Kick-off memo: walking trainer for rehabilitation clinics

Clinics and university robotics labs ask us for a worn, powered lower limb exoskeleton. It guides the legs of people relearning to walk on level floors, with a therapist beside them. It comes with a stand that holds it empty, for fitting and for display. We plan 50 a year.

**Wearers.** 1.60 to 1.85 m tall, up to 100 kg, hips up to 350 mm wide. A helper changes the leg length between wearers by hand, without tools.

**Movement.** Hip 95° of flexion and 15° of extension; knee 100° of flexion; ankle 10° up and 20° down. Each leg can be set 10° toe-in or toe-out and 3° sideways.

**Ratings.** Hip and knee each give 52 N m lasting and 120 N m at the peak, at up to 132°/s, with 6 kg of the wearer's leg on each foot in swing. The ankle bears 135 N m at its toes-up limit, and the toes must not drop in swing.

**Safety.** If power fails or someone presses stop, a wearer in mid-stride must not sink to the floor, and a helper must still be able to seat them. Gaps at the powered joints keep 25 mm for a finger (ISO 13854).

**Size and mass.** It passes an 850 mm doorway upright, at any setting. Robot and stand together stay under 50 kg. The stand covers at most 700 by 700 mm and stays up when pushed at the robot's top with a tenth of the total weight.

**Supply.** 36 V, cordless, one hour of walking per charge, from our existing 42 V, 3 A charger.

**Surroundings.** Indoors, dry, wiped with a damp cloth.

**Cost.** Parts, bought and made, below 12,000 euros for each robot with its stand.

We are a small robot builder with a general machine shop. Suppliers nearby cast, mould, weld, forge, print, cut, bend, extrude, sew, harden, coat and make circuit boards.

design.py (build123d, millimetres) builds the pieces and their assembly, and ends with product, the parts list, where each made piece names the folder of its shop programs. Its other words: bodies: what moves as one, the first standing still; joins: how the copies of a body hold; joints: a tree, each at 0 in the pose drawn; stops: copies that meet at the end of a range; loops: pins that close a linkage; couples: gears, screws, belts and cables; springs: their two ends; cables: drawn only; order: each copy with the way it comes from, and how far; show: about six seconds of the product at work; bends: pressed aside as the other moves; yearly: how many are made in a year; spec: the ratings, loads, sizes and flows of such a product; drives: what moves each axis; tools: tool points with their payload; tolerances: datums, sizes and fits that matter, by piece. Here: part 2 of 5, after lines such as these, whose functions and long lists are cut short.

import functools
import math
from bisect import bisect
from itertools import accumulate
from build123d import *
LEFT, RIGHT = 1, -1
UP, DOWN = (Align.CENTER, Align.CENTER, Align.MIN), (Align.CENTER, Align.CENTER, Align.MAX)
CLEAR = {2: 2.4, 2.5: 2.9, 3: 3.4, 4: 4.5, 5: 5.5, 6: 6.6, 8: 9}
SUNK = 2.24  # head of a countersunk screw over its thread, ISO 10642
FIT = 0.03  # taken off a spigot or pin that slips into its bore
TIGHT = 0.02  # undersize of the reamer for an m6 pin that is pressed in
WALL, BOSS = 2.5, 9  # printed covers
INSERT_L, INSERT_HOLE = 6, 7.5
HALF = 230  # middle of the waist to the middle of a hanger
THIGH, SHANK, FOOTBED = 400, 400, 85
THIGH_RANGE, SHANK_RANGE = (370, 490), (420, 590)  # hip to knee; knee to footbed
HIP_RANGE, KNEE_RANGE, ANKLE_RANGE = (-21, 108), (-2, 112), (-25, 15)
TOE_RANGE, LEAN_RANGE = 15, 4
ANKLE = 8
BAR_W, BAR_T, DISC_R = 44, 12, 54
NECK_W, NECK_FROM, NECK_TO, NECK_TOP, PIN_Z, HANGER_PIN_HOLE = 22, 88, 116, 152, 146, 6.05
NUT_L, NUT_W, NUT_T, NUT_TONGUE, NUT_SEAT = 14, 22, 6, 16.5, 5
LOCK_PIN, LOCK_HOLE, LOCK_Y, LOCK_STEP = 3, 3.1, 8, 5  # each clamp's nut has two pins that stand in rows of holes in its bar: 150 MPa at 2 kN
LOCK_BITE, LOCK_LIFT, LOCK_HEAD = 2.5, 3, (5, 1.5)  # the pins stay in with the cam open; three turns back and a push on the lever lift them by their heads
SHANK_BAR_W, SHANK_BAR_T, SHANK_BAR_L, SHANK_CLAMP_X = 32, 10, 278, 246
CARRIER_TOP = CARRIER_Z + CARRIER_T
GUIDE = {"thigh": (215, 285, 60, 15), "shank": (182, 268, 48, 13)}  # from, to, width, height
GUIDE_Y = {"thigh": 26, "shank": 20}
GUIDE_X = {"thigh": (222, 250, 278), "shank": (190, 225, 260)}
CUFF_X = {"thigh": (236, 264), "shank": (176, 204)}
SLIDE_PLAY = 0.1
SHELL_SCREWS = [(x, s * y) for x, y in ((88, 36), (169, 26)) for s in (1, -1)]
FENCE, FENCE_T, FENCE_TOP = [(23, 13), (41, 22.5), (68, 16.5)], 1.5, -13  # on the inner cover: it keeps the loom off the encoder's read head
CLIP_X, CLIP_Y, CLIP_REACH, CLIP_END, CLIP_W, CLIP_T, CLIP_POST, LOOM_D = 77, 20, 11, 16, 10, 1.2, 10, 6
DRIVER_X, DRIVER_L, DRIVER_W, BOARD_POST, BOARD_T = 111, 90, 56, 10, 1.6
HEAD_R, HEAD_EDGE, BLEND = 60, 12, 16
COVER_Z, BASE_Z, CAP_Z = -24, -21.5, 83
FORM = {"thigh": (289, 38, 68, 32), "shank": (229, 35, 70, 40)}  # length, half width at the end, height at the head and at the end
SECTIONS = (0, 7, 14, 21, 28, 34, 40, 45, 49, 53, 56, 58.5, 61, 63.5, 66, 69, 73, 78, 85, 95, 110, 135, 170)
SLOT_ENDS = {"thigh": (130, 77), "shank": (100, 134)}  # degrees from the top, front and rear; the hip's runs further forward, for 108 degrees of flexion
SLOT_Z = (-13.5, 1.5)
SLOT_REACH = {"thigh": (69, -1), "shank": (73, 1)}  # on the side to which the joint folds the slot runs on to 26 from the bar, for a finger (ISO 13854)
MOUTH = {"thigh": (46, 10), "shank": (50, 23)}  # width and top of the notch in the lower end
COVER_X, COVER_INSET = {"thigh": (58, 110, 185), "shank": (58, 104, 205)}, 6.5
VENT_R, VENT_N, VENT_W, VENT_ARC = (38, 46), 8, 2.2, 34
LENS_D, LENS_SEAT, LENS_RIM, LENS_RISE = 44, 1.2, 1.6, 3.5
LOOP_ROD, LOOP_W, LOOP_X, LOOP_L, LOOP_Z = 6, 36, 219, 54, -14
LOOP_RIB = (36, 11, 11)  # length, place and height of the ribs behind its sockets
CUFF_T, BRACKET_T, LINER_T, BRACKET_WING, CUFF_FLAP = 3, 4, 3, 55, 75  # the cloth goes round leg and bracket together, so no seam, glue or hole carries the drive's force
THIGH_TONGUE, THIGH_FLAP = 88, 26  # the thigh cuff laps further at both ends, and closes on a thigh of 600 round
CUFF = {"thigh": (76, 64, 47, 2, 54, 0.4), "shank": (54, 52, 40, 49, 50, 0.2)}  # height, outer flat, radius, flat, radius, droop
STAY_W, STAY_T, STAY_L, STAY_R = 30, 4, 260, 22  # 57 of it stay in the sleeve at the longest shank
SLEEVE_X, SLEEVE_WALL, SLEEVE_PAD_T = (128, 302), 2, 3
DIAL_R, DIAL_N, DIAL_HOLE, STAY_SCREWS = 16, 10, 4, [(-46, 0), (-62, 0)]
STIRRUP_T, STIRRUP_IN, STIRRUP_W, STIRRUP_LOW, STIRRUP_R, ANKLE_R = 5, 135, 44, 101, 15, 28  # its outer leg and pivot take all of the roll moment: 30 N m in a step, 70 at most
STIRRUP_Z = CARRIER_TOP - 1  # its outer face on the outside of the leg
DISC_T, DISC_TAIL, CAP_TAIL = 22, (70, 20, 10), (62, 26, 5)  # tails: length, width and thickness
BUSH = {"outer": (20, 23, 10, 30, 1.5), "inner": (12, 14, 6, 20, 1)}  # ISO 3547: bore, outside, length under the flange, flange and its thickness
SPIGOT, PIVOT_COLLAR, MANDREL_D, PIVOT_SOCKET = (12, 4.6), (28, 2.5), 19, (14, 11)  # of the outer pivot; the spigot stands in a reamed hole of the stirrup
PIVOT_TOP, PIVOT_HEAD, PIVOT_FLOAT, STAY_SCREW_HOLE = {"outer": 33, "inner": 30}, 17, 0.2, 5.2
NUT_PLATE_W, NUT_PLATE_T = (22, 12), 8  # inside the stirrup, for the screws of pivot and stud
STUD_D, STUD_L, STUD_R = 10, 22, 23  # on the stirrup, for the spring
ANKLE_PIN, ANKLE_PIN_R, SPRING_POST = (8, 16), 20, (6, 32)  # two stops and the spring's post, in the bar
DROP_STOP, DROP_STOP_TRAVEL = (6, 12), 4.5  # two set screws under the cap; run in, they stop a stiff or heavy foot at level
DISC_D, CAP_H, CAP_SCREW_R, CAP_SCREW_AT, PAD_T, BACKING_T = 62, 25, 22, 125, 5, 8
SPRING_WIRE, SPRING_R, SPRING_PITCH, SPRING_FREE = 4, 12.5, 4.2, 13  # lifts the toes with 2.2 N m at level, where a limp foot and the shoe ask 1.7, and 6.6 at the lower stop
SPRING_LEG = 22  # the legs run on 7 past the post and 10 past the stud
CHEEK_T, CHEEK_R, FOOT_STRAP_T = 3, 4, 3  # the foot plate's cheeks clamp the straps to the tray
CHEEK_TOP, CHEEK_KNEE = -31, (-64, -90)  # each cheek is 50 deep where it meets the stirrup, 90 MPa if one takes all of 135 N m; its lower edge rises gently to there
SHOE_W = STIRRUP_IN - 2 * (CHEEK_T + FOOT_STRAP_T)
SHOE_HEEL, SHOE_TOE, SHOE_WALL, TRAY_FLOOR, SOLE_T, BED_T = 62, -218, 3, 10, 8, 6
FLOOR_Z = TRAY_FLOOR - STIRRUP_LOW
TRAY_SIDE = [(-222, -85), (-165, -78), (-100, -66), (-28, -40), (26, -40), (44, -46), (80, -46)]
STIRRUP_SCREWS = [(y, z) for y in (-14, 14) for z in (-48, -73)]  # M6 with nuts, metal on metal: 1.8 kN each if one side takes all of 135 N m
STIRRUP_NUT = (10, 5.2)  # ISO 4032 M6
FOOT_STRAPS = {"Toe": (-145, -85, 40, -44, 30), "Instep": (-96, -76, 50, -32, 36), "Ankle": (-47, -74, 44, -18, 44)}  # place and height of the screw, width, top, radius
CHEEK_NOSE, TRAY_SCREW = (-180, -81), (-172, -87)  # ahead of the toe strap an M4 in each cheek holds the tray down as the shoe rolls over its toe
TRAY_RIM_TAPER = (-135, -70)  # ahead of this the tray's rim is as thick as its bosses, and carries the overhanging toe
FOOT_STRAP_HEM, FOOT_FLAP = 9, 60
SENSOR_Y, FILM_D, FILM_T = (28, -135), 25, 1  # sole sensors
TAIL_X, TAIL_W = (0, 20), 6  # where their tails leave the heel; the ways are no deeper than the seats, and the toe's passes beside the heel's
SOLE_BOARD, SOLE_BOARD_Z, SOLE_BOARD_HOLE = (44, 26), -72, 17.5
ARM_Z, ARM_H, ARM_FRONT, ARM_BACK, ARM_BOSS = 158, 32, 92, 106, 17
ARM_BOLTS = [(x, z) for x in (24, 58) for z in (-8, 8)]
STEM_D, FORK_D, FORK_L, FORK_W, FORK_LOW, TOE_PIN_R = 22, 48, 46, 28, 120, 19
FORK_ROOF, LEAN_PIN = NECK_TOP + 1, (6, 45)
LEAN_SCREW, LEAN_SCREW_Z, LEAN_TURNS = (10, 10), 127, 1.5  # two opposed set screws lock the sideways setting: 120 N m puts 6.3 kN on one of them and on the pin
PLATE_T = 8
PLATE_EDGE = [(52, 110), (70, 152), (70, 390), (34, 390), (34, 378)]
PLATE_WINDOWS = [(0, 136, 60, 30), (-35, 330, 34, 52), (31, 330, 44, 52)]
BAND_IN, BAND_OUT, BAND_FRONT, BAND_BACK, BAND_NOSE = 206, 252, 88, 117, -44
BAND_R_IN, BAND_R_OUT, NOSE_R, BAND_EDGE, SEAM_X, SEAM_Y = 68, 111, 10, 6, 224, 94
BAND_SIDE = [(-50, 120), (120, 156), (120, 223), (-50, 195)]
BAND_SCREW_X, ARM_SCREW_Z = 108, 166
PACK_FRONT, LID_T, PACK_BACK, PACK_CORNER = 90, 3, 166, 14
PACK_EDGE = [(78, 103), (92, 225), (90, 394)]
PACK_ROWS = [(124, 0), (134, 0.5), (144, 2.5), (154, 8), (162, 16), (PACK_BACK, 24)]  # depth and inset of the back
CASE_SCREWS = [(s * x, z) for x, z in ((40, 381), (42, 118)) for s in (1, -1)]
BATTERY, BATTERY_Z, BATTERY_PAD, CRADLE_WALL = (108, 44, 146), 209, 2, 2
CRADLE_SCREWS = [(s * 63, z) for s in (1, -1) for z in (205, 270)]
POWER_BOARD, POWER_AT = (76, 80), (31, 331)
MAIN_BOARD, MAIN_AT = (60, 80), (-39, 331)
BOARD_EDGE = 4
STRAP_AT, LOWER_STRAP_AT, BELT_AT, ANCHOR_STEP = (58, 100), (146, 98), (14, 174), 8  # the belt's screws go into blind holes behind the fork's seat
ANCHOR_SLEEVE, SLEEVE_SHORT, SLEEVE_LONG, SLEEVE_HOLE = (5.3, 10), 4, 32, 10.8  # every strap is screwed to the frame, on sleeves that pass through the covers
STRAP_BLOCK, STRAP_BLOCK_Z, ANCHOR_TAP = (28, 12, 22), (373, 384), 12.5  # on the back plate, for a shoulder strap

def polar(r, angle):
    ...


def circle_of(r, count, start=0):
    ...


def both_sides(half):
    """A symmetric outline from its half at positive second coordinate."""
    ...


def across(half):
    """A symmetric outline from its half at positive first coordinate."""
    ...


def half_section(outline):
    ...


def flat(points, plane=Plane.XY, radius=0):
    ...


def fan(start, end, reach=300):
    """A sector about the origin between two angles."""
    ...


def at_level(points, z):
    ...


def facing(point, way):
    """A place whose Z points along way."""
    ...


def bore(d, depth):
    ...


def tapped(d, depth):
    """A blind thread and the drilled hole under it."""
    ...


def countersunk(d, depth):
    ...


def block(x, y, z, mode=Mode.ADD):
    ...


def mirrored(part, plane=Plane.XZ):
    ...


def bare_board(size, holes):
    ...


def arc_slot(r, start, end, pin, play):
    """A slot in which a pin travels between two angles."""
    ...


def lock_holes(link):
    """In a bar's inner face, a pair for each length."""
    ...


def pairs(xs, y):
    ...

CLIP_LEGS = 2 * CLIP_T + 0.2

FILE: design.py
def make_loom_clip():
    """The loom runs along Y over the origin, and the screw lies toward +X."""
    r, bend = (LOOM_D + CLIP_T) / 2, 1 + CLIP_T / 2
    loop, leg = r + CLIP_T / 2, CLIP_LEGS - CLIP_T / 2
    fall = math.degrees(math.asin((loop - leg - bend) / (r + bend)))
    knee = polar(r + bend, fall)[0]
    with BuildPart() as clip:
        with BuildLine(Plane.XZ) as path:
            Line((CLIP_END, CLIP_T / 2), (0, CLIP_T / 2))
            CenterArc((0, loop), r, -90, -270 - fall)
            CenterArc((knee, leg + bend), bend, 180 - fall, 90 + fall)
            Line((knee, leg), (CLIP_END, leg))
        with BuildSketch(Plane((CLIP_END, 0, CLIP_T / 2), x_dir=(0, 1, 0), z_dir=(-1, 0, 0))):
            Rectangle(CLIP_W, CLIP_T)
        sweep(path=path.line)
        with Locations((CLIP_REACH, 0)):
            Hole(2.2)
        fillet(clip.edges().filter_by(Axis.Z).group_by(Axis.X)[-1], 4)
    return clip.part


def guide(link, bar_w, bar_t, threads):
    """A channel whose open side lies on the carrier at z = 0."""
    start, end, width, height = GUIDE[link]
    with BuildPart() as channel:
        with BuildSketch():
            with Locations(((start + end) / 2, 0)):
                RectangleRounded(end - start, width, 2)
        extrude(amount=height)
        block((start, end), (-(bar_w + SLIDE_PLAY) / 2, (bar_w + SLIDE_PLAY) / 2), (0, bar_t + SLIDE_PLAY), Mode.SUBTRACT)
        with at_level(pairs(threads, GUIDE_Y[link]), height):
            bore(4, height)
    return channel.part


def make_thigh_guide():
    return guide("thigh", BAR_W, BAR_T, GUIDE_X["thigh"] + CUFF_X["thigh"])


LEVER_WASHER = 14
GUIDE_RELIEFS, GUIDE_RELIEF = pairs(CUFF_X["shank"][1:], GUIDE_Y["shank"]), 2  # for the tips of the cuff's screws


def make_shank_guide():
    with BuildPart() as channel:
        add(guide("shank", SHANK_BAR_W, SHANK_BAR_T, GUIDE_X["shank"]))
        with Locations(*[facing((x, y, 0), (0, 0, -1)) for x, y in GUIDE_RELIEFS]):
            bore(CLEAR[4], GUIDE_RELIEF)
        with Locations((SHANK_CLAMP_X, 0)):
            Hole((LEVER_WASHER + 1) / 2)  # the lever's washer bears on the bar
    return channel.part


ANKLE_CAP_SCREWS = circle_of(CAP_SCREW_R, 2, CAP_SCREW_AT)
ANKLE_PINS, POST_AT, BUSH_LEAD = circle_of(ANKLE_PIN_R, 2, 90), (-STUD_R, 0), 0.5
DROP_STOPS = circle_of(ANKLE_PIN_R, 2, 90 + ANKLE_RANGE[0] - math.degrees((ANKLE_PIN[0] - DROP_STOP[0]) / 2 / ANKLE_PIN_R))
SHANK_SLOT = [SHANK_CLAMP_X - (length - FOOTBED) for length in reversed(SHANK_RANGE)]


def make_left_shank_bar():
    play = 0.2
    with BuildPart() as bar:
        with BuildSketch() as plan:
            Circle(ANKLE_R)
            add(flat(both_sides([(0, SHANK_BAR_W / 2), (2 - SHANK_BAR_L, SHANK_BAR_W / 2), (-SHANK_BAR_L, SHANK_BAR_W / 2 - 2)])))
            fillet([v for v in plan.vertices() if -ANKLE_R < v.X < -1], 8)
            with Locations((sum(SHANK_SLOT) / 2, 0)):
                SlotOverall(SHANK_SLOT[1] - SHANK_SLOT[0] + 6, 6 + 2 * play, mode=Mode.SUBTRACT)
            SlotArc(Edge.make_circle(STUD_R, start_angle=-ANKLE_RANGE[1] - 2, end_angle=2 - ANKLE_RANGE[0]), STUD_D + 4 * play, mode=Mode.SUBTRACT)  # the spring's stud runs free in it
            for spots, d in (([(0, 0)], BUSH["outer"][1]), (ANKLE_PINS, ANKLE_PIN[0] - TIGHT), ([POST_AT], SPRING_POST[0] - TIGHT), (ANKLE_CAP_SCREWS, 3), (DROP_STOPS, DROP_STOP[0])):
                with Locations(*spots):
                    Circle(d / 2, mode=Mode.SUBTRACT)
        extrude(amount=SHANK_BAR_T / 2, both=True)
        with Locations((0, 0, SHANK_BAR_T / 2)):
            Cone(BUSH["outer"][1] / 2, BUSH["outer"][1] / 2 + BUSH_LEAD, BUSH_LEAD, align=DOWN, mode=Mode.SUBTRACT)
        with Locations(*[facing((x, y, -SHANK_BAR_T / 2), (0, 0, -1)) for x, y in lock_holes("shank")]):
            bore(LOCK_HOLE, LOCK_LIFT)
    return bar.part


def make_right_shank_bar():
    return mirrored(make_left_shank_bar())


def cam_lever(stud):
    with BuildPart() as lever:
        Cylinder(3, stud, align=DOWN)
        Cylinder(LEVER_WASHER / 2, 7, align=UP)
        with Locations((0, 0, 14)):
            cam = Cylinder(8, 14, rotation=(90, 0, 0), mode=Mode.PRIVATE)
        add(cam.solid().fillet(3, cam.edges().filter_by(GeomType.CIRCLE)))
        with BuildSketch(Plane.XZ):
            with Locations((0, 42)):
                RectangleRounded(13, 52, 2)
        extrude(amount=4.5, both=True)
    return lever.part


# ---- Leg shells


def half_width(link, x):
    length, tail = FORM[link][:2]
    return HEAD_R + (tail - HEAD_R) * x / length


def shell_section(link, x, wall):
    """Half of the outline across a shell at x: the barrel of the head blended into the arch of the taper."""
    length, _, first, last = FORM[link]
    wide, high, full = half_width(link, x) - wall, first + (last - first) * (x - HEAD_R) / (length - HEAD_R) - wall - BASE_Z, 3 + x / length

    def outside(y, h):
        a, b = math.hypot(x, y) - HEAD_R + HEAD_EDGE, h + BASE_Z - CAP_Z + HEAD_EDGE
        barrel = math.hypot(max(a, 0), max(b, 0)) + min(max(a, b), 0) - HEAD_EDGE + wall
        arch = (1 - ((y / wide) ** full + (h / high) ** full) ** (-1 / full)) * math.hypot(y, h)
        blend = BLEND * min(x / 50, 1) * min(h / 70, 1) + 1e-9
        return min(barrel, arch) - max(blend - abs(barrel - arch), 0) ** 2 / (4 * blend) > 0

    fine = []
    for k in range(121):
        near, far = 1, 150
        for _ in range(24):
            middle = (near + far) / 2
            near, far = (near, middle) if outside(*polar(middle, 0.75 * k)) else (middle, far)
        y, h = polar(near, 0.75 * k)
        fine.append(Vector(x, y, BASE_Z + h))
    run, count = [0, *accumulate((b - a).length for a, b in zip(fine, fine[1:]))], 24
    step = run[-1] / count
    spots = [(bisect(run, k * step) - 1, k * step) for k in range(1, count)]
    points = [Vector(x, wide, BASE_Z), *(fine[i] + (fine[i + 1] - fine[i]) * ((s - run[i]) / (run[i + 1] - run[i])) for i, s in spots), Vector(x, 0, fine[-1].Z)]
    return Edge.make_spline(points, [Vector(0, 0, step), Vector(0, -step, 0)], parameters=list(range(count + 1)), scale=False)


@functools.cache
def shell_body(link, wall=0):
    """The skin of a shell, or with a wall the room inside it."""
    end = FORM[link][0] - wall
    curves = [shell_section(link, x, wall) for x in (*SECTIONS, (SECTIONS[-1] + end) / 2, end)]
    taper = Solid.make_loft([Wire([c, c.mirror(Plane.XZ), Edge.make_line(c @ 0, c.mirror(Plane.XZ) @ 0)]) for c in curves])
    top, middle = curves[0], (0, 0, BASE_Z)
    head = Solid.revolve(Face(Wire([top, Edge.make_line(top @ 1, middle), Edge.make_line(middle, top @ 0)])), 180, Axis.Z)
    return taper.fuse(head)


def cover_screws(link):
    return [(x, s * (half_width(link, x) - COVER_INSET)) for x in COVER_X[link] for s in (1, -1)]


def slot_fan(link, less=0):
    front, rear = SLOT_ENDS[link]
    return fan(180 - rear + less, 180 + front - less)


def teardrop(link, inset, z):
    length = FORM[link][0]
    with BuildSketch(Plane.XY.offset(z)) as plan:
        with BuildLine():
            Polyline(both_sides([(0, HEAD_R - inset), (length - inset, half_width(link, length - inset) - inset)]))
            CenterArc((0, 0), HEAD_R - inset, 90, 180)
        make_face()
    return plan.sketch


@functools.cache
def shell(link):
    """A left shell, open toward the leg."""
    length, (mouth, mouth_top), (reach, folds) = FORM[link][0], MOUTH[link], SLOT_REACH[link]
    with BuildPart() as posts:
        with at_level(SHELL_SCREWS, CARRIER_TOP):
            Cylinder(BOSS / 2, CAP_Z, align=UP)
    with BuildPart() as cup:
        add(shell_body(link))
        add(shell_body(link, WALL), mode=Mode.SUBTRACT)
        add(posts.part & shell_body(link, WALL / 2))
        block((0, reach), (0, folds * (HEAD_R + 1)), SLOT_Z, Mode.SUBTRACT)
        with BuildSketch(Plane.XY.offset(BASE_Z)):
            for x, y in cover_screws(link):
                with Locations((x, y)):
                    Circle(BOSS / 2)
                with Locations((x, y + math.copysign(2.4, y))):
                    Rectangle(BOSS, 4.8)
        extrude(amount=INSERT_HOLE + 1)
        with Locations(*[facing((x, y, z), (0, 0, -1)) for spots, z in ((cover_screws(link), BASE_Z), (SHELL_SCREWS, CARRIER_TOP)) for x, y in spots]):
            bore(4, INSERT_HOLE)
        extrude(flat(slot_fan(link), Plane.XY.offset(SLOT_Z[1])), amount=-30, dir=(0, 0, 1), mode=Mode.SUBTRACT)
        block((length - 2 * WALL, length + 1), (-mouth / 2, mouth / 2), (COVER_Z, mouth_top), Mode.SUBTRACT)
        with BuildSketch(Plane.XY.offset(CAP_Z - 8)):
            Circle(LENS_D / 2 - 2)
            for r in VENT_R:
                for k in range(VENT_N):
                    middle = (k + 0.5) * 360 / VENT_N
                    SlotArc(Edge.make_circle(r, start_angle=middle - VENT_ARC / 2, end_angle=middle + VENT_ARC / 2), VENT_W)
        extrude(amount=12, mode=Mode.SUBTRACT)
        with Locations((0, 0, CAP_Z - LENS_SEAT)):
            Cylinder(LENS_D / 2 + 0.15, 5, align=UP, mode=Mode.SUBTRACT)
    return cup.part


def make_left_thigh_shell():
    return shell("thigh")


def make_right_thigh_shell():
    return mirrored(shell("thigh"))


def make_left_shank_shell():
    return shell("shank")


def make_right_shank_shell():
    return mirrored(shell("shank"))


SPACER_D = 8


def inner_cover(link):
    """A left cover, with the rim that closes the head beside the bar's slot."""
    length, mouth = FORM[link][0], MOUTH[link][0] / 2 - 0.3
    with BuildPart() as cover:
        loft([teardrop(link, 0.8, COVER_Z), teardrop(link, 0, COVER_Z + 0.8), teardrop(link, 0, BASE_Z)], ruled=True)
        with BuildSketch(Plane.XY.offset(BASE_Z)):
            add(teardrop(link, 0, 0))
            add(teardrop(link, WALL, 0), mode=Mode.SUBTRACT)
            add(flat(slot_fan(link, 0.3)), mode=Mode.INTERSECT)
        extrude(amount=SLOT_Z[0] - BASE_Z, dir=(0, 0, 1))
        with BuildSketch(Plane.XY.offset(BASE_Z)):
            add(flat(both_sides(FENCE)[::-1], radius=3))
            offset(amount=-FENCE_T, mode=Mode.SUBTRACT)
            with Locations((FENCE[-1][0], 0)):
                Rectangle(8, HEAD_R, mode=Mode.SUBTRACT)
        extrude(amount=FENCE_TOP - BASE_Z, dir=(0, 0, 1))
        if link == "thigh":
            for s in (1, -1):  # the lock's spring passes between them
                block((length - WALL, length), (s * (NUT_W / 2 + 1), s * mouth), (BASE_Z, -BAR_T))
        else:
            block((LOOP_X - 2, length), (-mouth, mouth), (BASE_Z, -8))
            with Locations(*[facing((length, s * LOOP_W / 2, LOOP_Z), (1, 0, 0)) for s in (1, -1)]):
                bore(LOOP_ROD + 0.8, length - LOOP_X)
            with Locations(facing((length, 0, LOOP_Z), (1, 0, 0))):
                bore(6, 20)  # the foot's lead slides here
            block((LOOP_X - 3, length), (-1.8, 1.8), (LOOP_Z, 0), Mode.SUBTRACT)  # and is pressed in through this slit
            with at_level(pairs([LOOP_X - LOOP_RIB[0] / 2], LOOP_RIB[1]), BASE_Z):
                Box(LOOP_RIB[0], WALL, LOOP_RIB[2], align=UP)
        with Locations(*[facing((x, y, COVER_Z), (0, 0, -1)) for x, y in cover_screws(link)]):
            countersunk(3, WALL)
        with at_level(pairs(CUFF_X[link], GUIDE_Y[link]), BASE_Z):
            bore(SPACER_D + 0.8, WALL)
    return cover.part


def make_left_thigh_cover():
    return inner_cover("thigh")


def make_right_thigh_cover():
    return mirrored(inner_cover("thigh"))


def make_left_shank_cover():
    return inner_cover("shank")


def make_right_shank_cover():
    return mirrored(inner_cover("shank"))


LENS_CURVE = ((LENS_D / 2) ** 2 + LENS_RISE**2) / (2 * LENS_RISE)


def make_lens():
    with BuildPart() as lens:
        with BuildSketch(Plane.XZ):
            with BuildLine():
                Polyline((0, LENS_RIM + LENS_RISE), (0, 0), (LENS_D / 2, 0), (LENS_D / 2, LENS_RIM))
                RadiusArc((0, LENS_RIM + LENS_RISE), (LENS_D / 2, LENS_RIM), LENS_CURVE)
            make_face()
        revolve(axis=Axis.Z)
    return lens.part


def make_guard_loop():
    with BuildPart() as loop:
        with BuildLine() as path:
            Line((0, -LOOP_W / 2), (LOOP_L, -LOOP_W / 2))
            CenterArc((LOOP_L, 0), LOOP_W / 2, -90, 180)
            Line((LOOP_L, LOOP_W / 2), (0, LOOP_W / 2))
        with BuildSketch(Plane((0, -LOOP_W / 2, 0), z_dir=(1, 0, 0))):
            Circle(LOOP_ROD / 2)
        sweep(path=path.line)
    return loop.part


# ---- Straps and cuffs
# A strap starts at its origin along X with its underside on z = 0. Each row is a flat run that changes to a new width,
# then a bend (positive: up) of an inside radius; a slope drifts both sideways: (run, width, bend, radius, slope).


def bend_length(bend, radius, thick):
    return math.radians(abs(bend)) * (radius + thick / 2)


def along_bend(bend, radius, slope, thick, share=1):
    middle = thick + radius if bend > 0 else -radius
    return Pos(0, bend_length(bend, radius, thick) * slope * share, middle) * Rot(0, -bend * share, 0) * Pos(0, 0, -middle)


def strap_places(thick, rows):
    """Where each row starts, and where the last one ends."""
    places = [Location()]
    for run, _, bend, radius, slope in ((*row, 0)[:5] for row in rows):
        places.append(places[-1] * Pos(run, run * slope) * along_bend(bend, radius, slope, thick))
    return places


def strap(width, thick, rows, holes=()):
    """holes: (row, x, y, diameter)."""
    places = strap_places(thick, rows)
    with BuildPart() as band:
        for k, (run, wide, bend, radius, slope) in enumerate((*row, 0)[:5] for row in rows):
            face = Face(Wire.make_polygon([(0, width / 2), (0, -width / 2), (run, run * slope - wide / 2), (run, run * slope + wide / 2)]))
            extrude(face.moved(places[k]), amount=thick, dir=Plane(places[k]).z_dir)
            width, start = wide, places[k] * Pos(run, run * slope)
            section = Face(Wire.make_polygon([(0, -width / 2, 0), (0, width / 2, 0), (0, width / 2, thick), (0, -width / 2, thick)]))
            if bend and slope:
                loft([section.moved(start * along_bend(bend, radius, slope, thick, f / 8)) for f in range(9)])
            elif bend:
                hinge = Axis((0, 0, thick + radius if bend > 0 else -radius), (0, -math.copysign(1, bend), 0))
                add(Solid.revolve(section, abs(bend), hinge).moved(start))
        for k, x, y, d in holes:
            with Locations(places[k] * Pos(x, y, thick)):
                bore(d, thick)
    return band.part


CUFF_BACK = {"thigh": 4, "shank": 3}  # the row that lies on the bracket


def cuff_strap(link, side):
    """It starts on the inside of the leg, passes behind it and between bracket and cover, and comes round the front to close on its own start by hook and loop."""
    height, outer, near, middle, far, droop = CUFF[link]
    inner, lap, droop = outer + 2 * (near - far), CUFF_T + 0.2, side * droop
    rows = [(inner, height, 0, 0), (0.1, height, 90, far, droop), (middle, height, 90, near, droop), (outer, height, 0, 0),
            (0.1, height, 90, near, -droop), (middle + lap, height, 90, far, -droop), (inner, height, 0, 0)]
    if link == "thigh":
        rows = [(1, height, THIGH_TONGUE, far - lap, -droop), *rows, (0.1, height, 90, far + lap, droop), (middle, height, THIGH_FLAP, near + lap, droop)]
    else:
        rows.append((0.1, height, CUFF_FLAP, far + lap, droop))
    return height, CUFF_T, [*rows, (4, height, 0, 0)], cuff_holes(link, CUFF_BACK[link], SPACER_D + 0.2)


def cuff_holes(link, row, d):
    middle, spread = CUFF[link][1] / 2, (CUFF_X[link][1] - CUFF_X[link][0]) / 2
    return [(row, middle + a * GUIDE_Y[link], b * spread, d) for a in (1, -1) for b in (1, -1)]


def make_left_thigh_cuff():
    return strap(*cuff_strap("thigh", LEFT))


def make_right_thigh_cuff():
    return strap(*cuff_strap("thigh", RIGHT))


def make_left_calf_cuff():
    return strap(*cuff_strap("shank", LEFT))


def make_right_calf_cuff():
    return strap(*cuff_strap("shank", RIGHT))


def cradle_strap(link, thick, under=0):
    """A bracket, or with the bracket's thickness under it, its liner."""
    height, outer, near = CUFF[link][:3]
    radius = near - under - thick
    return height, thick, [(4, height, BRACKET_WING, radius), (outer, height, BRACKET_WING, radius), (4, height, 0, 0)]


def bracket_screws(link):
    back = strap_places(*cradle_strap(link, BRACKET_T)[1:])[1]
    return [back * Pos(x, y, BRACKET_T) for _, x, y, _ in cuff_holes(link, 1, CLEAR[4])]


def cuff_bracket(link):
    with BuildPart() as bracket:
        add(strap(*cradle_strap(link, BRACKET_T)))
        with Locations(*bracket_screws(link)):
            countersunk(4, BRACKET_T)
    return bracket.part


def make_thigh_cuff_bracket():
    return cuff_bracket("thigh")


def make_calf_cuff_bracket():
    return cuff_bracket("shank")


def liner_strap(link):
    return *cradle_strap(link, LINER_T, BRACKET_T), cuff_holes(link, 1, 9.5)


def make_thigh_cuff_liner():
    return strap(*liner_strap("thigh"))


def make_calf_cuff_liner():
    return strap(*liner_strap("shank"))


SLEEVE_PAD_X = (SLEEVE_X[0], SHANK_RANGE[0] - FOOTBED - DISC_TAIL[0] - 2)


def make_stay_sleeve():
    with BuildPart() as sleeve:
        with BuildSketch(Plane.YZ.offset(SLEEVE_X[0])):
            RectangleRounded(STAY_W + 2 * SLEEVE_WALL, STAY_T + 2 * SLEEVE_WALL, 1.5)
            Rectangle(STAY_W + 0.6, STAY_T + 0.6, mode=Mode.SUBTRACT)
        extrude(amount=SLEEVE_X[1] - SLEEVE_X[0])
        block((SLEEVE_PAD_X[1], SLEEVE_X[1]), (-DISC_TAIL[1] / 2 - 1, DISC_TAIL[1] / 2 + 1), (0, STAY_W), Mode.SUBTRACT)  # takes the tail of the ankle disc at the shortest shank
    return sleeve.part


def make_sleeve_pad():
    with BuildPart() as pad:
        with BuildSketch():
            RectangleRounded(SLEEVE_PAD_X[1] - SLEEVE_PAD_X[0], STAY_W + 2 * SLEEVE_WALL, 3)
        extrude(amount=SLEEVE_PAD_T)
    return pad.part


def make_inner_stay():
    with BuildPart() as stay:
        with BuildSketch() as plan:
            Circle(STAY_R)
            with Locations((-STAY_L / 2, 0)):
                RectangleRounded(STAY_L, STAY_W, 10)
            fillet([v for v in plan.vertices() if -STAY_R < v.X < -1], 12)
            Circle(BUSH["inner"][1] / 2, mode=Mode.SUBTRACT)
            with PolarLocations(DIAL_R, DIAL_N):
                Circle(DIAL_HOLE / 2, mode=Mode.SUBTRACT)
        extrude(amount=STAY_T)
        with at_level(STAY_SCREWS, STAY_T):
            countersunk(4, STAY_T)
    return stay.part


# ---- Ankle and shoe

def channel_section(inside, thick, radius):
    """Across the shoe: a U whose underside lies on the sole."""
    with BuildSketch(Plane.XZ) as section:
        with Locations((0, 100 - STIRRUP_LOW)):
            RectangleRounded(inside + 2 * thick, 200, radius + thick)
            RectangleRounded(inside, 200 - 2 * thick, radius, mode=Mode.SUBTRACT)
    return section.sketch


def stirrup_leg(which):
    with BuildSketch() as leg:
        Circle(ANKLE_R)
        with Locations((0, -STIRRUP_LOW / 2)):
            Rectangle(STIRRUP_W, STIRRUP_LOW)
        fillet([v for v in leg.vertices() if -ANKLE_R < v.Y < -1], 12)
        if which == "outer":
            for side in (0, 180):  # the two stop pins share the load, and leave none to the pivot
                add(arc_slot(ANKLE_PIN_R, side + ANKLE_RANGE[0], side + ANKLE_RANGE[1], ANKLE_PIN[0], 0.3), mode=Mode.SUBTRACT)
    return leg.sketch


STIRRUP_HOLES = [(1, SPIGOT[0], (0, 0)), (1, CLEAR[5], (0, -STUD_R)), (-1, STAY_SCREW_HOLE, (0, 0)), *((s, CLEAR[6], at) for s in (1, -1) for at in STIRRUP_SCREWS)]  # outer (1) or inner leg, size, place


def make_left_stirrup():
    with BuildPart() as stirrup:
        for s, which in ((1, "outer"), (-1, "inner")):
            extrude(Plane.YZ * stirrup_leg(which), amount=s * STIRRUP_IN)
        extrude(channel_section(STIRRUP_IN, STIRRUP_T, STIRRUP_R), amount=ANKLE_R + 1, both=True, mode=Mode.INTERSECT)
        for s, d, at in STIRRUP_HOLES:
            with Locations(facing((s * (STIRRUP_IN / 2 + STIRRUP_T), *at), (s, 0, 0))):
                bore(d, STIRRUP_T)
    return stirrup.part


def make_right_stirrup():
    return mirrored(make_left_stirrup(), Plane.YZ)


FOOT_STRAP_SCREWS = [(y, z) for y, z, *_ in FOOT_STRAPS.values()]
CHEEK_SCREWS = [TRAY_SCREW, *FOOT_STRAP_SCREWS]
PLATE_FLOOR = (CHEEK_NOSE[0], CHEEK_KNEE[0])
CHEEKS_IN = STIRRUP_IN - 2 * CHEEK_T


def cheek():
    (front, back), low, ear = PLATE_FLOOR, -STIRRUP_LOW, STIRRUP_T + STIRRUP_R - STIRRUP_LOW
    with BuildSketch() as side:
        Polygon((front, low), (back, low), CHEEK_KNEE, (-STIRRUP_W / 2 - 1, ear), (STIRRUP_W / 2, ear), (STIRRUP_W / 2, CHEEK_TOP), (TRAY_SIDE[3][0], CHEEK_TOP), TRAY_SIDE[2], CHEEK_NOSE, align=None)
        fillet([v for v in side.vertices() if v.Y > low + 1], 5)
        for d, holes in ((6, STIRRUP_SCREWS), (4, CHEEK_SCREWS)):
            with Locations(*holes):
                Circle(CLEAR[d] / 2, mode=Mode.SUBTRACT)
    return side.sketch


def make_foot_plate():
    """A channel under the forefoot, bolted to the stirrup: it leads the load on the tray's toe to the ankle."""
    with BuildPart() as plate:
        extrude(Plane.YZ * cheek(), amount=STIRRUP_IN, both=True)
        extrude(channel_section(CHEEKS_IN, CHEEK_T, CHEEK_R), amount=-SHOE_TOE, both=True, mode=Mode.INTERSECT)
    return plate.part


def journal_length(which):
    return CARRIER_TOP - STIRRUP_Z + (SHANK_BAR_T if which == "outer" else DISC_T + STAY_T) + BUSH[which][4] + PIVOT_FLOAT


def pivot_outline(which):
    """An M8 screw of class 12.9 draws the outer pivot's shoulder on the stirrup with 25 kN, which stays shut to 80 N m."""
    journal, length, top = (BUSH[which][0] - FIT) / 2, journal_length(which), PIVOT_TOP[which]
    if which == "inner":
        return [(CLEAR[5] / 2, 0), (journal, 0, 0.3), (journal, length), (PIVOT_HEAD / 2, length), (PIVOT_HEAD / 2, top, 0.5), (CLEAR[5] / 2, top)]
    spigot, (collar, thick), (socket, deep) = (SPIGOT[0] - FIT) / 2, PIVOT_COLLAR, PIVOT_SOCKET
    return [(CLEAR[8] / 2, -SPIGOT[1]), (spigot, -SPIGOT[1], 0.3), (spigot, 0), (journal, 0, 0.3), (journal, length), (collar / 2, length), (collar / 2, length + thick, 0.3), (MANDREL_D / 2, length + thick),
            (MANDREL_D / 2, top, 0.5), (socket / 2, top), (socket / 2, top - deep), (CLEAR[8] / 2, top - deep)]


def make_ankle_pivot():
    with BuildPart() as pin:
        revolve(half_section(pivot_outline("outer")), Axis.Z)
    return pin.part


def make_stay_pivot():
    with BuildPart() as pin:
        revolve(half_section(pivot_outline("inner")), Axis.Z)
        with Locations((0, 0, PIVOT_TOP["inner"])):
            countersunk(5, PIVOT_TOP["inner"])
    return pin.part


STUD_OUTLINE = [(CLEAR[5] / 2, 0), (STUD_D / 2, 0), (STUD_D / 2, STUD_L, 0.3), (CLEAR[5] / 2, STUD_L)]


def make_ankle_spring_stud():
    with BuildPart() as stud:
        revolve(half_section(STUD_OUTLINE), Axis.Z)
    return stud.part


def nut_plate_outline(play=0):
    with BuildSketch() as plan:
        Circle((NUT_PLATE_W[0] + play) / 2)
        with Locations((STUD_R / 2, 0)):
            SlotCenterToCenter(STUD_R, NUT_PLATE_W[1] + play)
    return plan.sketch


def make_ankle_nut_plate():
    with BuildPart() as plate:
        extrude(nut_plate_outline(), amount=NUT_PLATE_T)
        Hole(4)
        with Locations((STUD_R, 0)):
            Hole(2.5)
    return plate.part


CAP_BOSS, CAP_SUNK = 9.5, 15


def hub_tail(size, z):
    """The tongue that runs up the leg from the cap or disc of an ankle."""
    length, width, thick = size
    with BuildPart() as tail:
        with BuildSketch(Plane((-length / 2, 0, z))):
            RectangleRounded(length, width, 6)
        extrude(amount=thick)
    return tail.part


def make_left_ankle_cap():
    with BuildPart() as cap:
        Cylinder(DISC_D / 2, CAP_H, align=UP)
        fillet(cap.edges().group_by(Axis.Z)[-1], 3)
        add(hub_tail(CAP_TAIL, 0))
        Cylinder(DISC_D / 2 - WALL, CAP_H - WALL, align=UP, mode=Mode.SUBTRACT)
        with at_level(ANKLE_CAP_SCREWS, 0):
            Cylinder(CAP_BOSS / 2, CAP_H - 1, align=UP)
        with at_level(ANKLE_CAP_SCREWS, CAP_H):
            bore(CLEAR[3], CAP_H)
            bore(6.2, CAP_SUNK)
    return cap.part


def make_right_ankle_cap():
    return mirrored(make_left_ankle_cap())


def make_ankle_disc():
    """Hub of the inner stay, hollow toward the stirrup."""
    inside, outside, length, flange, _ = BUSH["inner"]
    with BuildPart() as disc:
        Cylinder(DISC_D / 2, DISC_T, align=UP)
        fillet(disc.edges().group_by(Axis.Z)[-1], 2)
        add(hub_tail(DISC_TAIL, DISC_T - DISC_TAIL[2]))
        add(tube(flange, 2 * ANKLE_R - 1, DISC_T - 4), mode=Mode.SUBTRACT)
        with Locations((0, 0, DISC_T)):
            bore(inside + 0.3, DISC_T)
            bore(outside + 0.3, length - STAY_T + 0.5)
        with at_level(STAY_SCREWS, DISC_T):
            bore(5, INSERT_HOLE)
    return disc.part


def make_pad_backing():
    with BuildPart() as backing:
        Cylinder(ANKLE_R, BACKING_T, align=UP)
        extrude(nut_plate_outline(1), amount=BACKING_T, mode=Mode.SUBTRACT)
    return backing.part


def make_ankle_pad():
    return tube(0, 2 * ANKLE_R + 2, PAD_T)


STUD_LEAD, POST_LEAD = (math.degrees(math.acos((SPRING_R + (SPRING_WIRE + d) / 2) / STUD_R)) for d in (STUD_D, SPRING_POST[0]))  # from a leg's root to the pin that it presses
SPRING_START = -ANKLE - STUD_LEAD
SPRING_WRAP = SPRING_START + 3.5 * 360 - POST_LEAD
SPRING_Z = STIRRUP_Z + journal_length("outer") + PIVOT_COLLAR[1] + SPRING_WIRE / 2 + 0.4

def spring_tips():
    """Root and tip of the moving leg, then of the fixed leg."""
    ends = []
    for angle, way, z in ((SPRING_START, 90, 0), (SPRING_START - SPRING_WRAP, -90, SPRING_PITCH * SPRING_WRAP / 360)):
        root = Vector(*polar(SPRING_R, angle), z)
        ends += [root, root + Vector(*polar(SPRING_LEG, angle + way))]
    return ends


def make_left_ankle_spring():
    low, low_tip, high, high_tip = spring_tips()
    with BuildPart() as spring:
        with Locations((0, 0, -SPRING_WIRE / 2)):
            add(tube(2 * SPRING_R - SPRING_WIRE, 2 * SPRING_R + SPRING_WIRE, high.Z + SPRING_WIRE))  # the coils
        for root, tip in ((low, low_tip), (high, high_tip)):
            with Locations(facing(root, tip - root)):
                Cylinder(SPRING_WIRE / 2 - 0.01, SPRING_LEG, align=UP)
    return spring.part


def make_right_ankle_spring():
    return mirrored(make_left_ankle_spring())


def flanged_bush(which):
    inside, outside, length, flange, thick = BUSH[which]
    with BuildPart() as bush:
        revolve(half_section([(inside / 2, -length), (outside / 2, -length, 0.3), (outside / 2, 0), (flange / 2, 0), (flange / 2, thick), (inside / 2, thick, 0.5)]), Axis.Z)
    return bush.part


def thrust_washer(which):
    return tube(BUSH[which][0] + 0.4, BUSH[which][3], CARRIER_TOP - STIRRUP_Z)


HEEL_R, TOE_R = 36, 52


def shoe_plan(inset, z):
    with BuildSketch(Plane.XY.offset(z)) as plan:
        with Locations((0, (SHOE_HEEL + SHOE_TOE) / 2)):
            Rectangle(SHOE_W - 2 * inset, SHOE_HEEL - SHOE_TOE - 2 * inset)
        fillet(plan.vertices().group_by(Axis.Y)[-1], HEEL_R - inset)
        fillet(plan.vertices().group_by(Axis.Y)[0], TOE_R - inset)
    return plan.sketch


TRAY_BOSS, TRAY_LUG, NUT_BOSS, HEEL_POST, BED_INSET = 8.5, (12, 9.5), (15.5, 10), 7, 9
HEEL_SCREWS = [(s * SOLE_BOARD_HOLE, SOLE_BOARD_Z) for s in (1, -1)]


def on_sides(points, out):
    return [facing((s * out, y, z), (s, 0, 0)) for s in (1, -1) for y, z in points]


def make_shoe_tray():
    low = -STIRRUP_LOW
    with BuildPart() as tray:
        extrude(shoe_plan(0, low), amount=STIRRUP_LOW)
        extrude(flat([(SHOE_TOE - 4, low), *TRAY_SIDE, (TRAY_SIDE[-1][0], low)], Plane.YZ), amount=SHOE_W, both=True, mode=Mode.INTERSECT)
        with BuildSketch(Plane.XY.offset(FLOOR_Z)):
            add(shoe_plan(SHOE_WALL, 0))
            Polygon(*across([(SHOE_W / 2 - TRAY_BOSS, TRAY_RIM_TAPER[0]), (SHOE_W / 2, TRAY_RIM_TAPER[1]), (SHOE_W / 2, SHOE_HEEL)]), align=None, mode=Mode.INTERSECT)
            add(shoe_plan(TRAY_BOSS, 0))
        extrude(amount=STIRRUP_LOW, mode=Mode.SUBTRACT)
        with Locations(*on_sides(FOOT_STRAP_SCREWS, SHOE_W / 2)):
            Cylinder(5.5, TRAY_BOSS, align=DOWN)
            bore(5, INSERT_HOLE)
        lugs, nuts = (on_sides(screws, CHEEKS_IN / 2 - 0.2) for screws in ([TRAY_SCREW], STIRRUP_SCREWS))
        with Locations(*lugs):  # their inserts bear on the cheeks, with no cloth between
            Cylinder(TRAY_LUG[0] / 2, TRAY_LUG[1], align=DOWN)
            bore(5, TRAY_LUG[1])
        with Locations(*nuts):  # the tray only keeps the stirrup's nuts from turning
            Cylinder(NUT_BOSS[0] / 2, NUT_BOSS[1], align=DOWN)
            bore(CLEAR[6], NUT_BOSS[1] - 1.5)
        with BuildSketch(*map(Plane, nuts)):
            RegularPolygon(STIRRUP_NUT[0] / 2 + 0.2, 6, major_radius=False)
        extrude(amount=-STIRRUP_NUT[1], mode=Mode.SUBTRACT)
        for inside, thick, radius, (front, back) in ((STIRRUP_IN, STIRRUP_T, STIRRUP_R, (-STIRRUP_W / 2, STIRRUP_W / 2)), (CHEEKS_IN, CHEEK_T, CHEEK_R, PLATE_FLOOR)):
            with BuildSketch(Plane.XZ.offset(-back - 0.3)):  # beds of stirrup and foot plate
                with Locations((0, low)):
                    Rectangle(inside, 2 * (thick + radius))
                with Locations((0, low + thick + 20)):
                    RectangleRounded(inside, 40, radius, mode=Mode.SUBTRACT)
            extrude(amount=back - front + 0.6, mode=Mode.SUBTRACT)
        with BuildSketch(Plane.XY.offset(low)):  # pockets between ribs; the floor is solid under the forefoot and the heel
            with Locations((0, -72)), GridLocations(27, 30, 4, 3):
                RectangleRounded(23, 26, 3)
        extrude(amount=TRAY_FLOOR - 4, mode=Mode.SUBTRACT)
        for x, y in zip(TAIL_X, SENSOR_Y):
            with Locations((0, y, FLOOR_Z)):
                bore(FILM_D + 0.6, FILM_T)
            with BuildSketch(Plane.XY.offset(FLOOR_Z - FILM_T)):
                SlotArc(Edge.make_line((0, y), (x, SHOE_HEEL)), TAIL_W)
            extrude(amount=3, dir=(0, 0, 1), mode=Mode.SUBTRACT)
        with Locations(*[facing((x, SHOE_HEEL + HEEL_POST, z), (0, 1, 0)) for x, z in HEEL_SCREWS]):
            Cylinder(BOSS / 2, HEEL_POST + 1, align=DOWN)
            bore(4, INSERT_HOLE)
    return tray.part


def make_sole():
    with BuildPart() as sole:
        extrude(shoe_plan(0, 0), amount=SOLE_T)
    return sole.part


def make_footbed():
    with BuildPart() as bed:
        extrude(shoe_plan(BED_INSET, 0), amount=BED_T)
    return bed.part


def foot_strap(name, tab=False):
    """The tab rises on the outer side of the tray; the strap comes from the inner side, and closes over it by hook and loop."""
    _, screw_z, width, top, radius = FOOT_STRAPS[name]
    leg, span = top - 2 * FOOT_STRAP_T - radius - screw_z + FOOT_STRAP_HEM, SHOE_W - 2 * radius
    if tab:
        rows = [(leg, width, -90, radius), (span, width, 0, 0)]
    else:
        rows = [(leg + FOOT_STRAP_T, width, -90, radius), (span, width, -FOOT_FLAP, radius + FOOT_STRAP_T), (16, width, 0, 0)]
    return width, FOOT_STRAP_T, rows, [(0, FOOT_STRAP_HEM, 0, CLEAR[4])]


def make_toe_strap():
    return strap(*foot_strap("Toe"))


def make_toe_tab():
    return strap(*foot_strap("Toe", True))


def make_instep_strap():
    return strap(*foot_strap("Instep"))


def make_instep_tab():
    return strap(*foot_strap("Instep", True))


def make_ankle_strap():
    return strap(*foot_strap("Ankle"))


def make_ankle_tab():
    return strap(*foot_strap("Ankle", True))


HEEL_PAD_H, HEEL_PAD_T, HEEL_PAD_Z = 56, 6, -54
HEEL_PAD = (HEEL_PAD_H, HEEL_PAD_T, [(6, HEEL_PAD_H, 70, HEEL_R - SHOE_WALL - HEEL_PAD_T), (SHOE_W - 2 * HEEL_R, HEEL_PAD_H, 70, HEEL_R - SHOE_WALL - HEEL_PAD_T), (6, HEEL_PAD_H, 0, 0)], [])


def make_heel_pad():
    return strap(*HEEL_PAD)


def make_sole_board():
    return bare_board(SOLE_BOARD, [(x, 0) for x, _ in HEEL_SCREWS])


HEEL_COVER_H = 17


def make_heel_cover():
    """Box over the sole board. Its rim lies on the heel at z = 0."""
    wide, high, low = SOLE_BOARD[0] + 8, SOLE_BOARD[1] + 16, -4
    with BuildPart() as cover:
        with BuildSketch():
            with Locations((0, low)):
                RectangleRounded(wide, high, 4)
        extrude(amount=HEEL_COVER_H)
        fillet(cover.edges().group_by(Axis.Z)[-1], 2)
        with Locations((0, low)):
            Box(wide - 4, high - 4, HEEL_COVER_H - 2, align=UP, mode=Mode.SUBTRACT)
        with at_level([(x, 0) for x, _ in HEEL_SCREWS], HEEL_COVER_H):
            Cylinder(3.2, HEEL_COVER_H - HEEL_POST - BOARD_T, align=DOWN)
            bore(CLEAR[3], HEEL_COVER_H)
        with Locations(facing((0, low + high / 2, 12), (0, 1, 0))):
            bore(4.5, 3)
        block((-2.25, 2.25), (low + high / 2 - 3, high), (0, 12), Mode.SUBTRACT)  # the lead drops in here
    return cover.part


# ---- Waist frame

INNER_BEND, OUTER_BEND = (BAND_IN - BAND_R_IN, BAND_FRONT - BAND_R_IN), (BAND_OUT - BAND_R_OUT, BAND_BACK - BAND_R_OUT)
ARM_MID = ARM_Z + ARM_H / 2
BELT_PAD_X = BAND_IN + SLEEVE_SHORT
BELT_THREADS = [(BELT_PAD_X, BELT_AT[0], BELT_AT[1] + s * ANCHOR_STEP) for s in (1, -1)]
LOWER_THREADS = [(LOWER_STRAP_AT[0] + s * ANCHOR_STEP, LOWER_STRAP_AT[1], ARM_Z + ARM_H) for s in (1, -1)]
YOKE_THREADS = [(3, BAND_SCREW_X, ARM_SCREW_Z), *((6, x, ARM_MID + z) for x, z in ARM_BOLTS)]
TOE_SLOT_DEEP, TOE_PIN, TOE_PIN_SET, SWIVEL_CAP = 4, (5, 10), 6.4, (30, 6)


def make_waist_yoke():
    """In one piece, since the two hips twist it against each other at every step: 115 MPa at its holes at rated torque, where 7075 bears 160 for good."""
    inner, outer = ARM_FRONT - INNER_BEND[1], ARM_BACK - OUTER_BEND[1]
    with BuildPart() as yoke:
        with BuildSketch(Plane.XY.offset(ARM_Z)) as plan:
            with BuildLine():
                Polyline((INNER_BEND[0], ARM_FRONT), (0, ARM_FRONT), (0, ARM_BACK), (OUTER_BEND[0], ARM_BACK))
                CenterArc(OUTER_BEND, outer, 0, 90)
                Polyline((OUTER_BEND[0] + outer, OUTER_BEND[1]), (HALF - ARM_BOSS + 1, 0), (INNER_BEND[0] + inner, INNER_BEND[1]))
                CenterArc(INNER_BEND, inner, 0, 90)
            make_face()
            with Locations((HALF, 0)):
                Circle(ARM_BOSS)
            with Locations((BELT_PAD_X, 0)):  # flat for the belt
                Rectangle(ARM_BOSS, INNER_BEND[1], align=(Align.MIN, Align.MIN))
                Circle(ARM_BOSS, align=(Align.MIN, Align.CENTER))
            with Locations((HALF, 0)):
                Rectangle(HALF - BELT_PAD_X - ARM_BOSS, ARM_BOSS, align=(Align.MAX, Align.MAX))
            fillet([v for v in plan.vertices() if v.X > HALF and 5 < v.Y < 20], 8)
            with Locations((HALF, 0)):
                Circle(STEM_D / 2, mode=Mode.SUBTRACT)
        extrude(amount=ARM_H, dir=(0, 0, 1))
        chamfer([e for e in yoke.edges().filter_by(GeomType.CIRCLE) if abs(e.radius - STEM_D / 2) < 1e-3], 0.6)
        short = math.degrees(0.2 / TOE_PIN_R)
        with BuildSketch(Plane((HALF, 0, ARM_Z))):
            SlotArc(Edge.make_circle(TOE_PIN_R, start_angle=90 - TOE_RANGE + short, end_angle=90 + TOE_RANGE - short), TOE_PIN[0] + 0.4)
        extrude(amount=TOE_SLOT_DEEP, dir=(0, 0, 1), mode=Mode.SUBTRACT)
        for d, x, z in YOKE_THREADS:
            with Locations(facing((x, ARM_BACK, z), (0, 1, 0))):
                bore(d, ARM_BACK - ARM_FRONT)
        with Locations(*[facing(at, (-1, 0, 0)) for at in BELT_THREADS]):
            tapped(5, ANCHOR_TAP)
        with Locations(*LOWER_THREADS):
            tapped(5, ANCHOR_TAP)
        mirror(about=Plane.YZ)
    return yoke.part


SWIVEL_CAP_OUTLINE = [(CLEAR[8] / 2, 0), (SWIVEL_CAP[0] / 2, 0, 0.3), (SWIVEL_CAP[0] / 2, SWIVEL_CAP[1], 2), (SUNK * 4, SWIVEL_CAP[1]), (CLEAR[8] / 2, SWIVEL_CAP[1] - SUNK * 4 + CLEAR[8] / 2)]


def make_swivel_cap():
    """Its screw draws the fork's shoulder against the yoke, which holds the toe setting with about 65 N m."""
    with BuildPart() as cap:
        revolve(half_section(SWIVEL_CAP_OUTLINE), Axis.Z)
    return cap.part


STEM_TOP, STEM_TAP, FORK_PLAY = ARM_Z + ARM_H - 0.5, 17, 0.06
FORK_OUTLINE = [(0, FORK_LOW), (FORK_D / 2, FORK_LOW), (FORK_D / 2, ARM_Z), ((STEM_D - FIT) / 2, ARM_Z), ((STEM_D - FIT) / 2, STEM_TOP, 0.8), (0, STEM_TOP)]
RELIEF_D, RELIEF_IN, RELIEF_TOP = 6, 1.9, FORK_ROOF + 0.6
FORK_SOCKET = (BAR_T / math.cos(math.radians(LEAN_RANGE)) + 2 * (PIN_Z - FORK_LOW) * math.tan(math.radians(LEAN_RANGE)), NECK_W + FORK_PLAY)  # its mouth ends the setting
FORK_RELIEFS = pairs([s * (FORK_SOCKET[0] / 2 - RELIEF_IN) for s in (1, -1)], FORK_SOCKET[1] / 2 - RELIEF_IN)


def make_hip_fork():
    """A socket, closed all round, that takes the hanger's neck 32 deep."""
    with BuildPart() as fork:
        revolve(half_section(FORK_OUTLINE), Axis.Z)
        block((-FORK_W / 2, FORK_W / 2), (-FORK_L / 2, FORK_L / 2), (FORK_LOW, STEM_TOP), Mode.INTERSECT)
        with Locations((0, 0, FORK_LOW)):
            Box(*FORK_SOCKET, FORK_ROOF - FORK_LOW, align=UP, mode=Mode.SUBTRACT)
        with at_level(FORK_RELIEFS, RELIEF_TOP):
            bore(RELIEF_D, RELIEF_TOP - FORK_LOW)
            Cone(RELIEF_D / 2, 0, RELIEF_D / 2 * math.tan(math.radians(20)), align=UP, mode=Mode.SUBTRACT)  # the drill's point
        with Locations((0, 0, STEM_TOP)):
            tapped(8, STEM_TAP)
        with Locations((0, TOE_PIN_R, ARM_Z)):
            bore(TOE_PIN[0] - TIGHT, TOE_PIN_SET + 0.2)
            bore(TOE_PIN[0] - 0.2, TOE_PIN_SET + 1.2)
        with Locations(facing((0, FORK_L / 2, PIN_Z), (0, 1, 0))):
            bore(LEAN_PIN[0] - TIGHT, FORK_L)
        with Locations(facing((FORK_W / 2, 0, LEAN_SCREW_Z), (1, 0, 0))):  # a key reaches these screws under the band
            bore(LEAN_SCREW[0], FORK_W)
    return fork.part


def board_holes(size):
    return [(a * (size[0] / 2 - BOARD_EDGE), b * (size[1] / 2 - BOARD_EDGE)) for a in (1, -1) for b in (1, -1)]


PLATE_BOLTS = [(s * x, ARM_MID + z) for s in (1, -1) for x, z in ARM_BOLTS]
BOARD_POSTS = [(at[0] + x, at[1] + z) for size, at in ((POWER_BOARD, POWER_AT), (MAIN_BOARD, MAIN_AT)) for x, z in board_holes(size)]
PLATE_BACK = ARM_BACK + PLATE_T
STRAP_BOLTS = [(s * STRAP_AT[0], z) for s in (1, -1) for z in STRAP_BLOCK_Z]


def make_back_plate():
    """Its X is across the back and its Y up; its underside, z = 0, faces the rear."""
    with BuildPart() as plate:
        with BuildSketch():
            add(flat(across(PLATE_EDGE), radius=3))
            for x, z, wide, high in PLATE_WINDOWS:
                with Locations((x, z)):
                    RectangleRounded(wide, high, 8, mode=Mode.SUBTRACT)
        extrude(amount=PLATE_T, dir=(0, 0, 1))
        with Locations(*[facing((x, z, 0), (0, 0, -1)) for x, z in PLATE_BOLTS]):
            countersunk(6, PLATE_T)
        for d, spots in ((3, BOARD_POSTS + CRADLE_SCREWS), (CLEAR[3], CASE_SCREWS), (CLEAR[5], STRAP_BOLTS)):
            with at_level(spots, PLATE_T):
                bore(d, PLATE_T)
    return plate.part


STRAP_BLOCK_TOP = PACK_EDGE[2][1] - SLEEVE_SHORT


def make_strap_block():
    with BuildPart() as anchor:
        with Locations((0, 0, STRAP_BLOCK_TOP)):
            Box(*STRAP_BLOCK, align=DOWN)
        with at_level([(s * ANCHOR_STEP, 0) for s in (1, -1)], STRAP_BLOCK_TOP):
            tapped(5, ANCHOR_TAP)
        with Locations(*[facing((0, STRAP_BLOCK[1] / 2, z), (0, 1, 0)) for z in STRAP_BLOCK_Z]):
            bore(5, STRAP_BLOCK[1])
    return anchor.part


def make_power_board():
    return bare_board(POWER_BOARD, board_holes(POWER_BOARD))


def make_main_board():
    return bare_board(MAIN_BOARD, board_holes(MAIN_BOARD))


BATTERY_Y = PLATE_BACK + BATTERY_PAD


def make_battery():
    with BuildPart() as pack:
        Box(*BATTERY)
        fillet(pack.edges(), 5)
    return pack.part


def make_battery_pad():
    with BuildPart() as pad:
        with BuildSketch():
            RectangleRounded(BATTERY[0] - 4, BATTERY[2] - 6, 6)
        extrude(amount=BATTERY_PAD + 1)  # the battery squeezes it by a third
    return pad.part


def make_battery_cradle():
    wide, high, back = BATTERY[0] / 2 + 0.3, BATTERY[2] / 2 + 0.3, BATTERY_Y + BATTERY[1]
    with BuildPart() as cradle:
        block((-wide - CRADLE_WALL, wide + CRADLE_WALL), (PLATE_BACK, back + CRADLE_WALL), (BATTERY_Z - high - CRADLE_WALL, BATTERY_Z + high + CRADLE_WALL))
        fillet([e for e in cradle.edges() if e.center().Y > PLATE_BACK + 1], 6)
        with Locations(*[(x - math.copysign(2, x), PLATE_BACK + 1.5, z) for x, z in CRADLE_SCREWS]):
            Box(14, 3, 12)
        with Locations((0, back - 40, BATTERY_Z)):
            room = Box(2 * wide, 80, 2 * high, mode=Mode.PRIVATE)
        add(room.solid().fillet(4, room.edges()), mode=Mode.SUBTRACT)
        with Locations(*[facing((x, PLATE_BACK + 3, z), (0, 1, 0)) for x, z in CRADLE_SCREWS]):
            bore(CLEAR[3], 3)
        with BuildSketch(Plane((0, back, BATTERY_Z), x_dir=(1, 0, 0), z_dir=(0, 1, 0))):
            with GridLocations(46, 64, 2, 2):
                RectangleRounded(34, 50, 6)
        extrude(amount=CRADLE_WALL, mode=Mode.SUBTRACT)
        block((-2, 48), (PLATE_BACK, back - 9), (BATTERY_Z + high - 1, BATTERY_Z + high + 5), Mode.SUBTRACT)  # the pack's leads leave here
    return cradle.part


# ---- Covers of the waist


def band_level(y, top):
    (y0, z0), (y1, z1) = (BAND_SIDE[3], BAND_SIDE[2]) if top else BAND_SIDE[:2]
    return z0 + (z1 - z0) * (y - y0) / (y1 - y0)


def band_plan(wall):
    """The left half of the band from above, running on past the middle."""
    inner, outer, nose = BAND_R_IN + wall, BAND_R_OUT - wall, BAND_NOSE + wall
    with BuildSketch() as plan:
        with BuildLine():
            Polyline((INNER_BEND[0], BAND_FRONT + wall), (-20, BAND_FRONT + wall), (-20, BAND_BACK - wall), (OUTER_BEND[0], BAND_BACK - wall))
            CenterArc(OUTER_BEND, outer, 0, 90)
            Polyline((BAND_OUT - wall, OUTER_BEND[1]), (BAND_OUT - wall, nose), (BAND_IN + wall, nose), (BAND_IN + wall, INNER_BEND[1]))
            CenterArc(INNER_BEND, inner, 0, 90)
        make_face()
        fillet(plan.vertices().group_by(Axis.Y)[0], NOSE_R - wall)
    return plan.sketch


@functools.cache
def band_body(wall=0):
    with BuildPart() as band:
        extrude(band_plan(wall), amount=300, dir=(0, 0, 1))
        extrude(flat([(y, z + (wall if k < 2 else -wall)) for k, (y, z) in enumerate(BAND_SIDE)], Plane.YZ), amount=300, both=True, mode=Mode.INTERSECT)
        lids = band.faces().filter_by(lambda f: abs(f.normal_at().Z) > 0.9)
        fillet([e for f in lids for e in f.edges() if e.center().X > -19], BAND_EDGE - wall)
    return band.part


def inside_seam(gap):
    with BuildSketch() as plan:
        with Locations((SEAM_X + gap - 150, SEAM_Y + gap - 100)):
            Rectangle(300, 200)
        fillet(plan.vertices().group_by(Axis.Y)[-1].sort_by(Axis.X)[-1], BAND_R_IN + 14 + gap)
    return plan.sketch


def on_band(angle, z, shift=0):
    """A place on the band's inner face, Z out of it: round the corner from the arm (0) to the beam (90), then shifted along the straight."""
    x, y = polar(BAND_R_IN, angle)
    return facing((INNER_BEND[0] + x - shift * (angle == 90), INNER_BEND[1] + y - shift * (angle == 0), z), (-x, -y, 0))


BAND_BOSSES = [on_band(0, 189.5, 52), on_band(0, 132.5, 52), on_band(0, 197, 2), on_band(19, 150), on_band(38, 202), on_band(90, 205, INNER_BEND[0] - BAND_SCREW_X)]
BAND_ARM_SCREW = on_band(90, ARM_SCREW_Z, INNER_BEND[0] - BAND_SCREW_X)
BELT_ANCHOR = Plane((BAND_IN, *BELT_AT), x_dir=(0, 1, 0), z_dir=(-1, 0, 0)).location
LOWER_ANCHOR = Pos(*LOWER_STRAP_AT, ARM_Z + ARM_H + SLEEVE_LONG) * Rot(0, 0, -90)
BAND_OUTER_FROM = 93


def anchor_screws(anchor):
    return [anchor * Pos(0, s * ANCHOR_STEP) for s in (1, -1)]


def band_shell():
    with BuildPart() as band:
        add(band_body())
        add(band_body(WALL), mode=Mode.SUBTRACT)
        with BuildSketch(Plane.XY.offset(110)):
            with Locations((HALF, 5)):
                RectangleRounded(38.6, 63, 5)  # fork and loom pass here
        extrude(amount=36, mode=Mode.SUBTRACT)
        with Locations(*anchor_screws(BELT_ANCHOR), *anchor_screws(LOWER_ANCHOR)):
            bore(SLEEVE_HOLE, 10)
    return band.part


@functools.cache
def make_left_inner_band_cover():
    with BuildPart() as cover:
        add(band_shell())
        extrude(inside_seam(-0.15), amount=300, mode=Mode.INTERSECT)
        block((-30, 0.15), (0, 200), (0, 300), Mode.SUBTRACT)
        with Locations(BAND_ARM_SCREW * Pos(0, 0, -1)):
            Cylinder(BOSS / 2, ARM_FRONT - BAND_FRONT - 1, align=DOWN)
        with Locations(*[at * Pos(0, 0, 1) for at in (*BAND_BOSSES, BAND_ARM_SCREW)]):
            bore(CLEAR[3], 6)
    return cover.part


def make_right_inner_band_cover():
    return mirrored(make_left_inner_band_cover(), Plane.YZ)


@functools.cache
def make_left_outer_band_cover():
    with BuildPart() as posts:
        with Locations(*[at * Pos(0, 0, -WALL) for at in BAND_BOSSES]):
            Cylinder(4, 50, align=DOWN)
            bore(4, INSERT_HOLE)
        block((176, 182), (BAND_FRONT, BAND_BACK), (0, ARM_Z))  # the yoke stands on this rib when the band lies in its saddle
    with BuildPart() as cover:
        add(band_shell())
        extrude(inside_seam(0.15), amount=300, mode=Mode.SUBTRACT)
        block((-30, BAND_OUTER_FROM), (0, 200), (0, 300), Mode.SUBTRACT)
        add(posts.part & band_body(WALL / 2))
        with Locations((HALF, 0, band_level(0, True) + 2)):
            bore(7, 2 * WALL + 1)  # for the key of the swivel screw
        with BuildSketch(Plane.YZ.offset(BAND_OUT - 1)):  # raised name plate
            with Locations((-15, 163)):
                RectangleRounded(24, 52, 3)
        extrude(amount=2)
    return cover.part


def make_right_outer_band_cover():
    return mirrored(make_left_outer_band_cover(), Plane.YZ)


def pack_outline(y, inset):
    (x0, z0), (x1, z1), (x2, z2) = PACK_EDGE
    with BuildSketch(Plane.XZ.offset(-y)) as face:
        add(flat(across([(x0 - inset + inset * (x1 - x0) / (z1 - z0), z0 + inset), (x1 - inset, z1), (x2 - inset, z2 - inset)])))
        fillet([v for v in face.vertices() if abs(v.Y - z1) > 1], PACK_CORNER - min(inset, WALL))
        fillet([v for v in face.vertices() if abs(v.Y - z1) < 1], 300)
    return face.sketch


@functools.cache
def pack_body(wall=0):
    rows = [(y - wall * inset / PACK_ROWS[-1][1], inset + wall * (1 - inset / PACK_ROWS[-1][1] / 2)) for y, inset in PACK_ROWS]
    with BuildPart() as pack:
        extrude(pack_outline(PACK_FRONT + LID_T - wall, wall), amount=rows[0][0] - PACK_FRONT - LID_T + wall, dir=(0, 1, 0))
        loft([pack_outline(*row) for row in rows])
    return pack.part
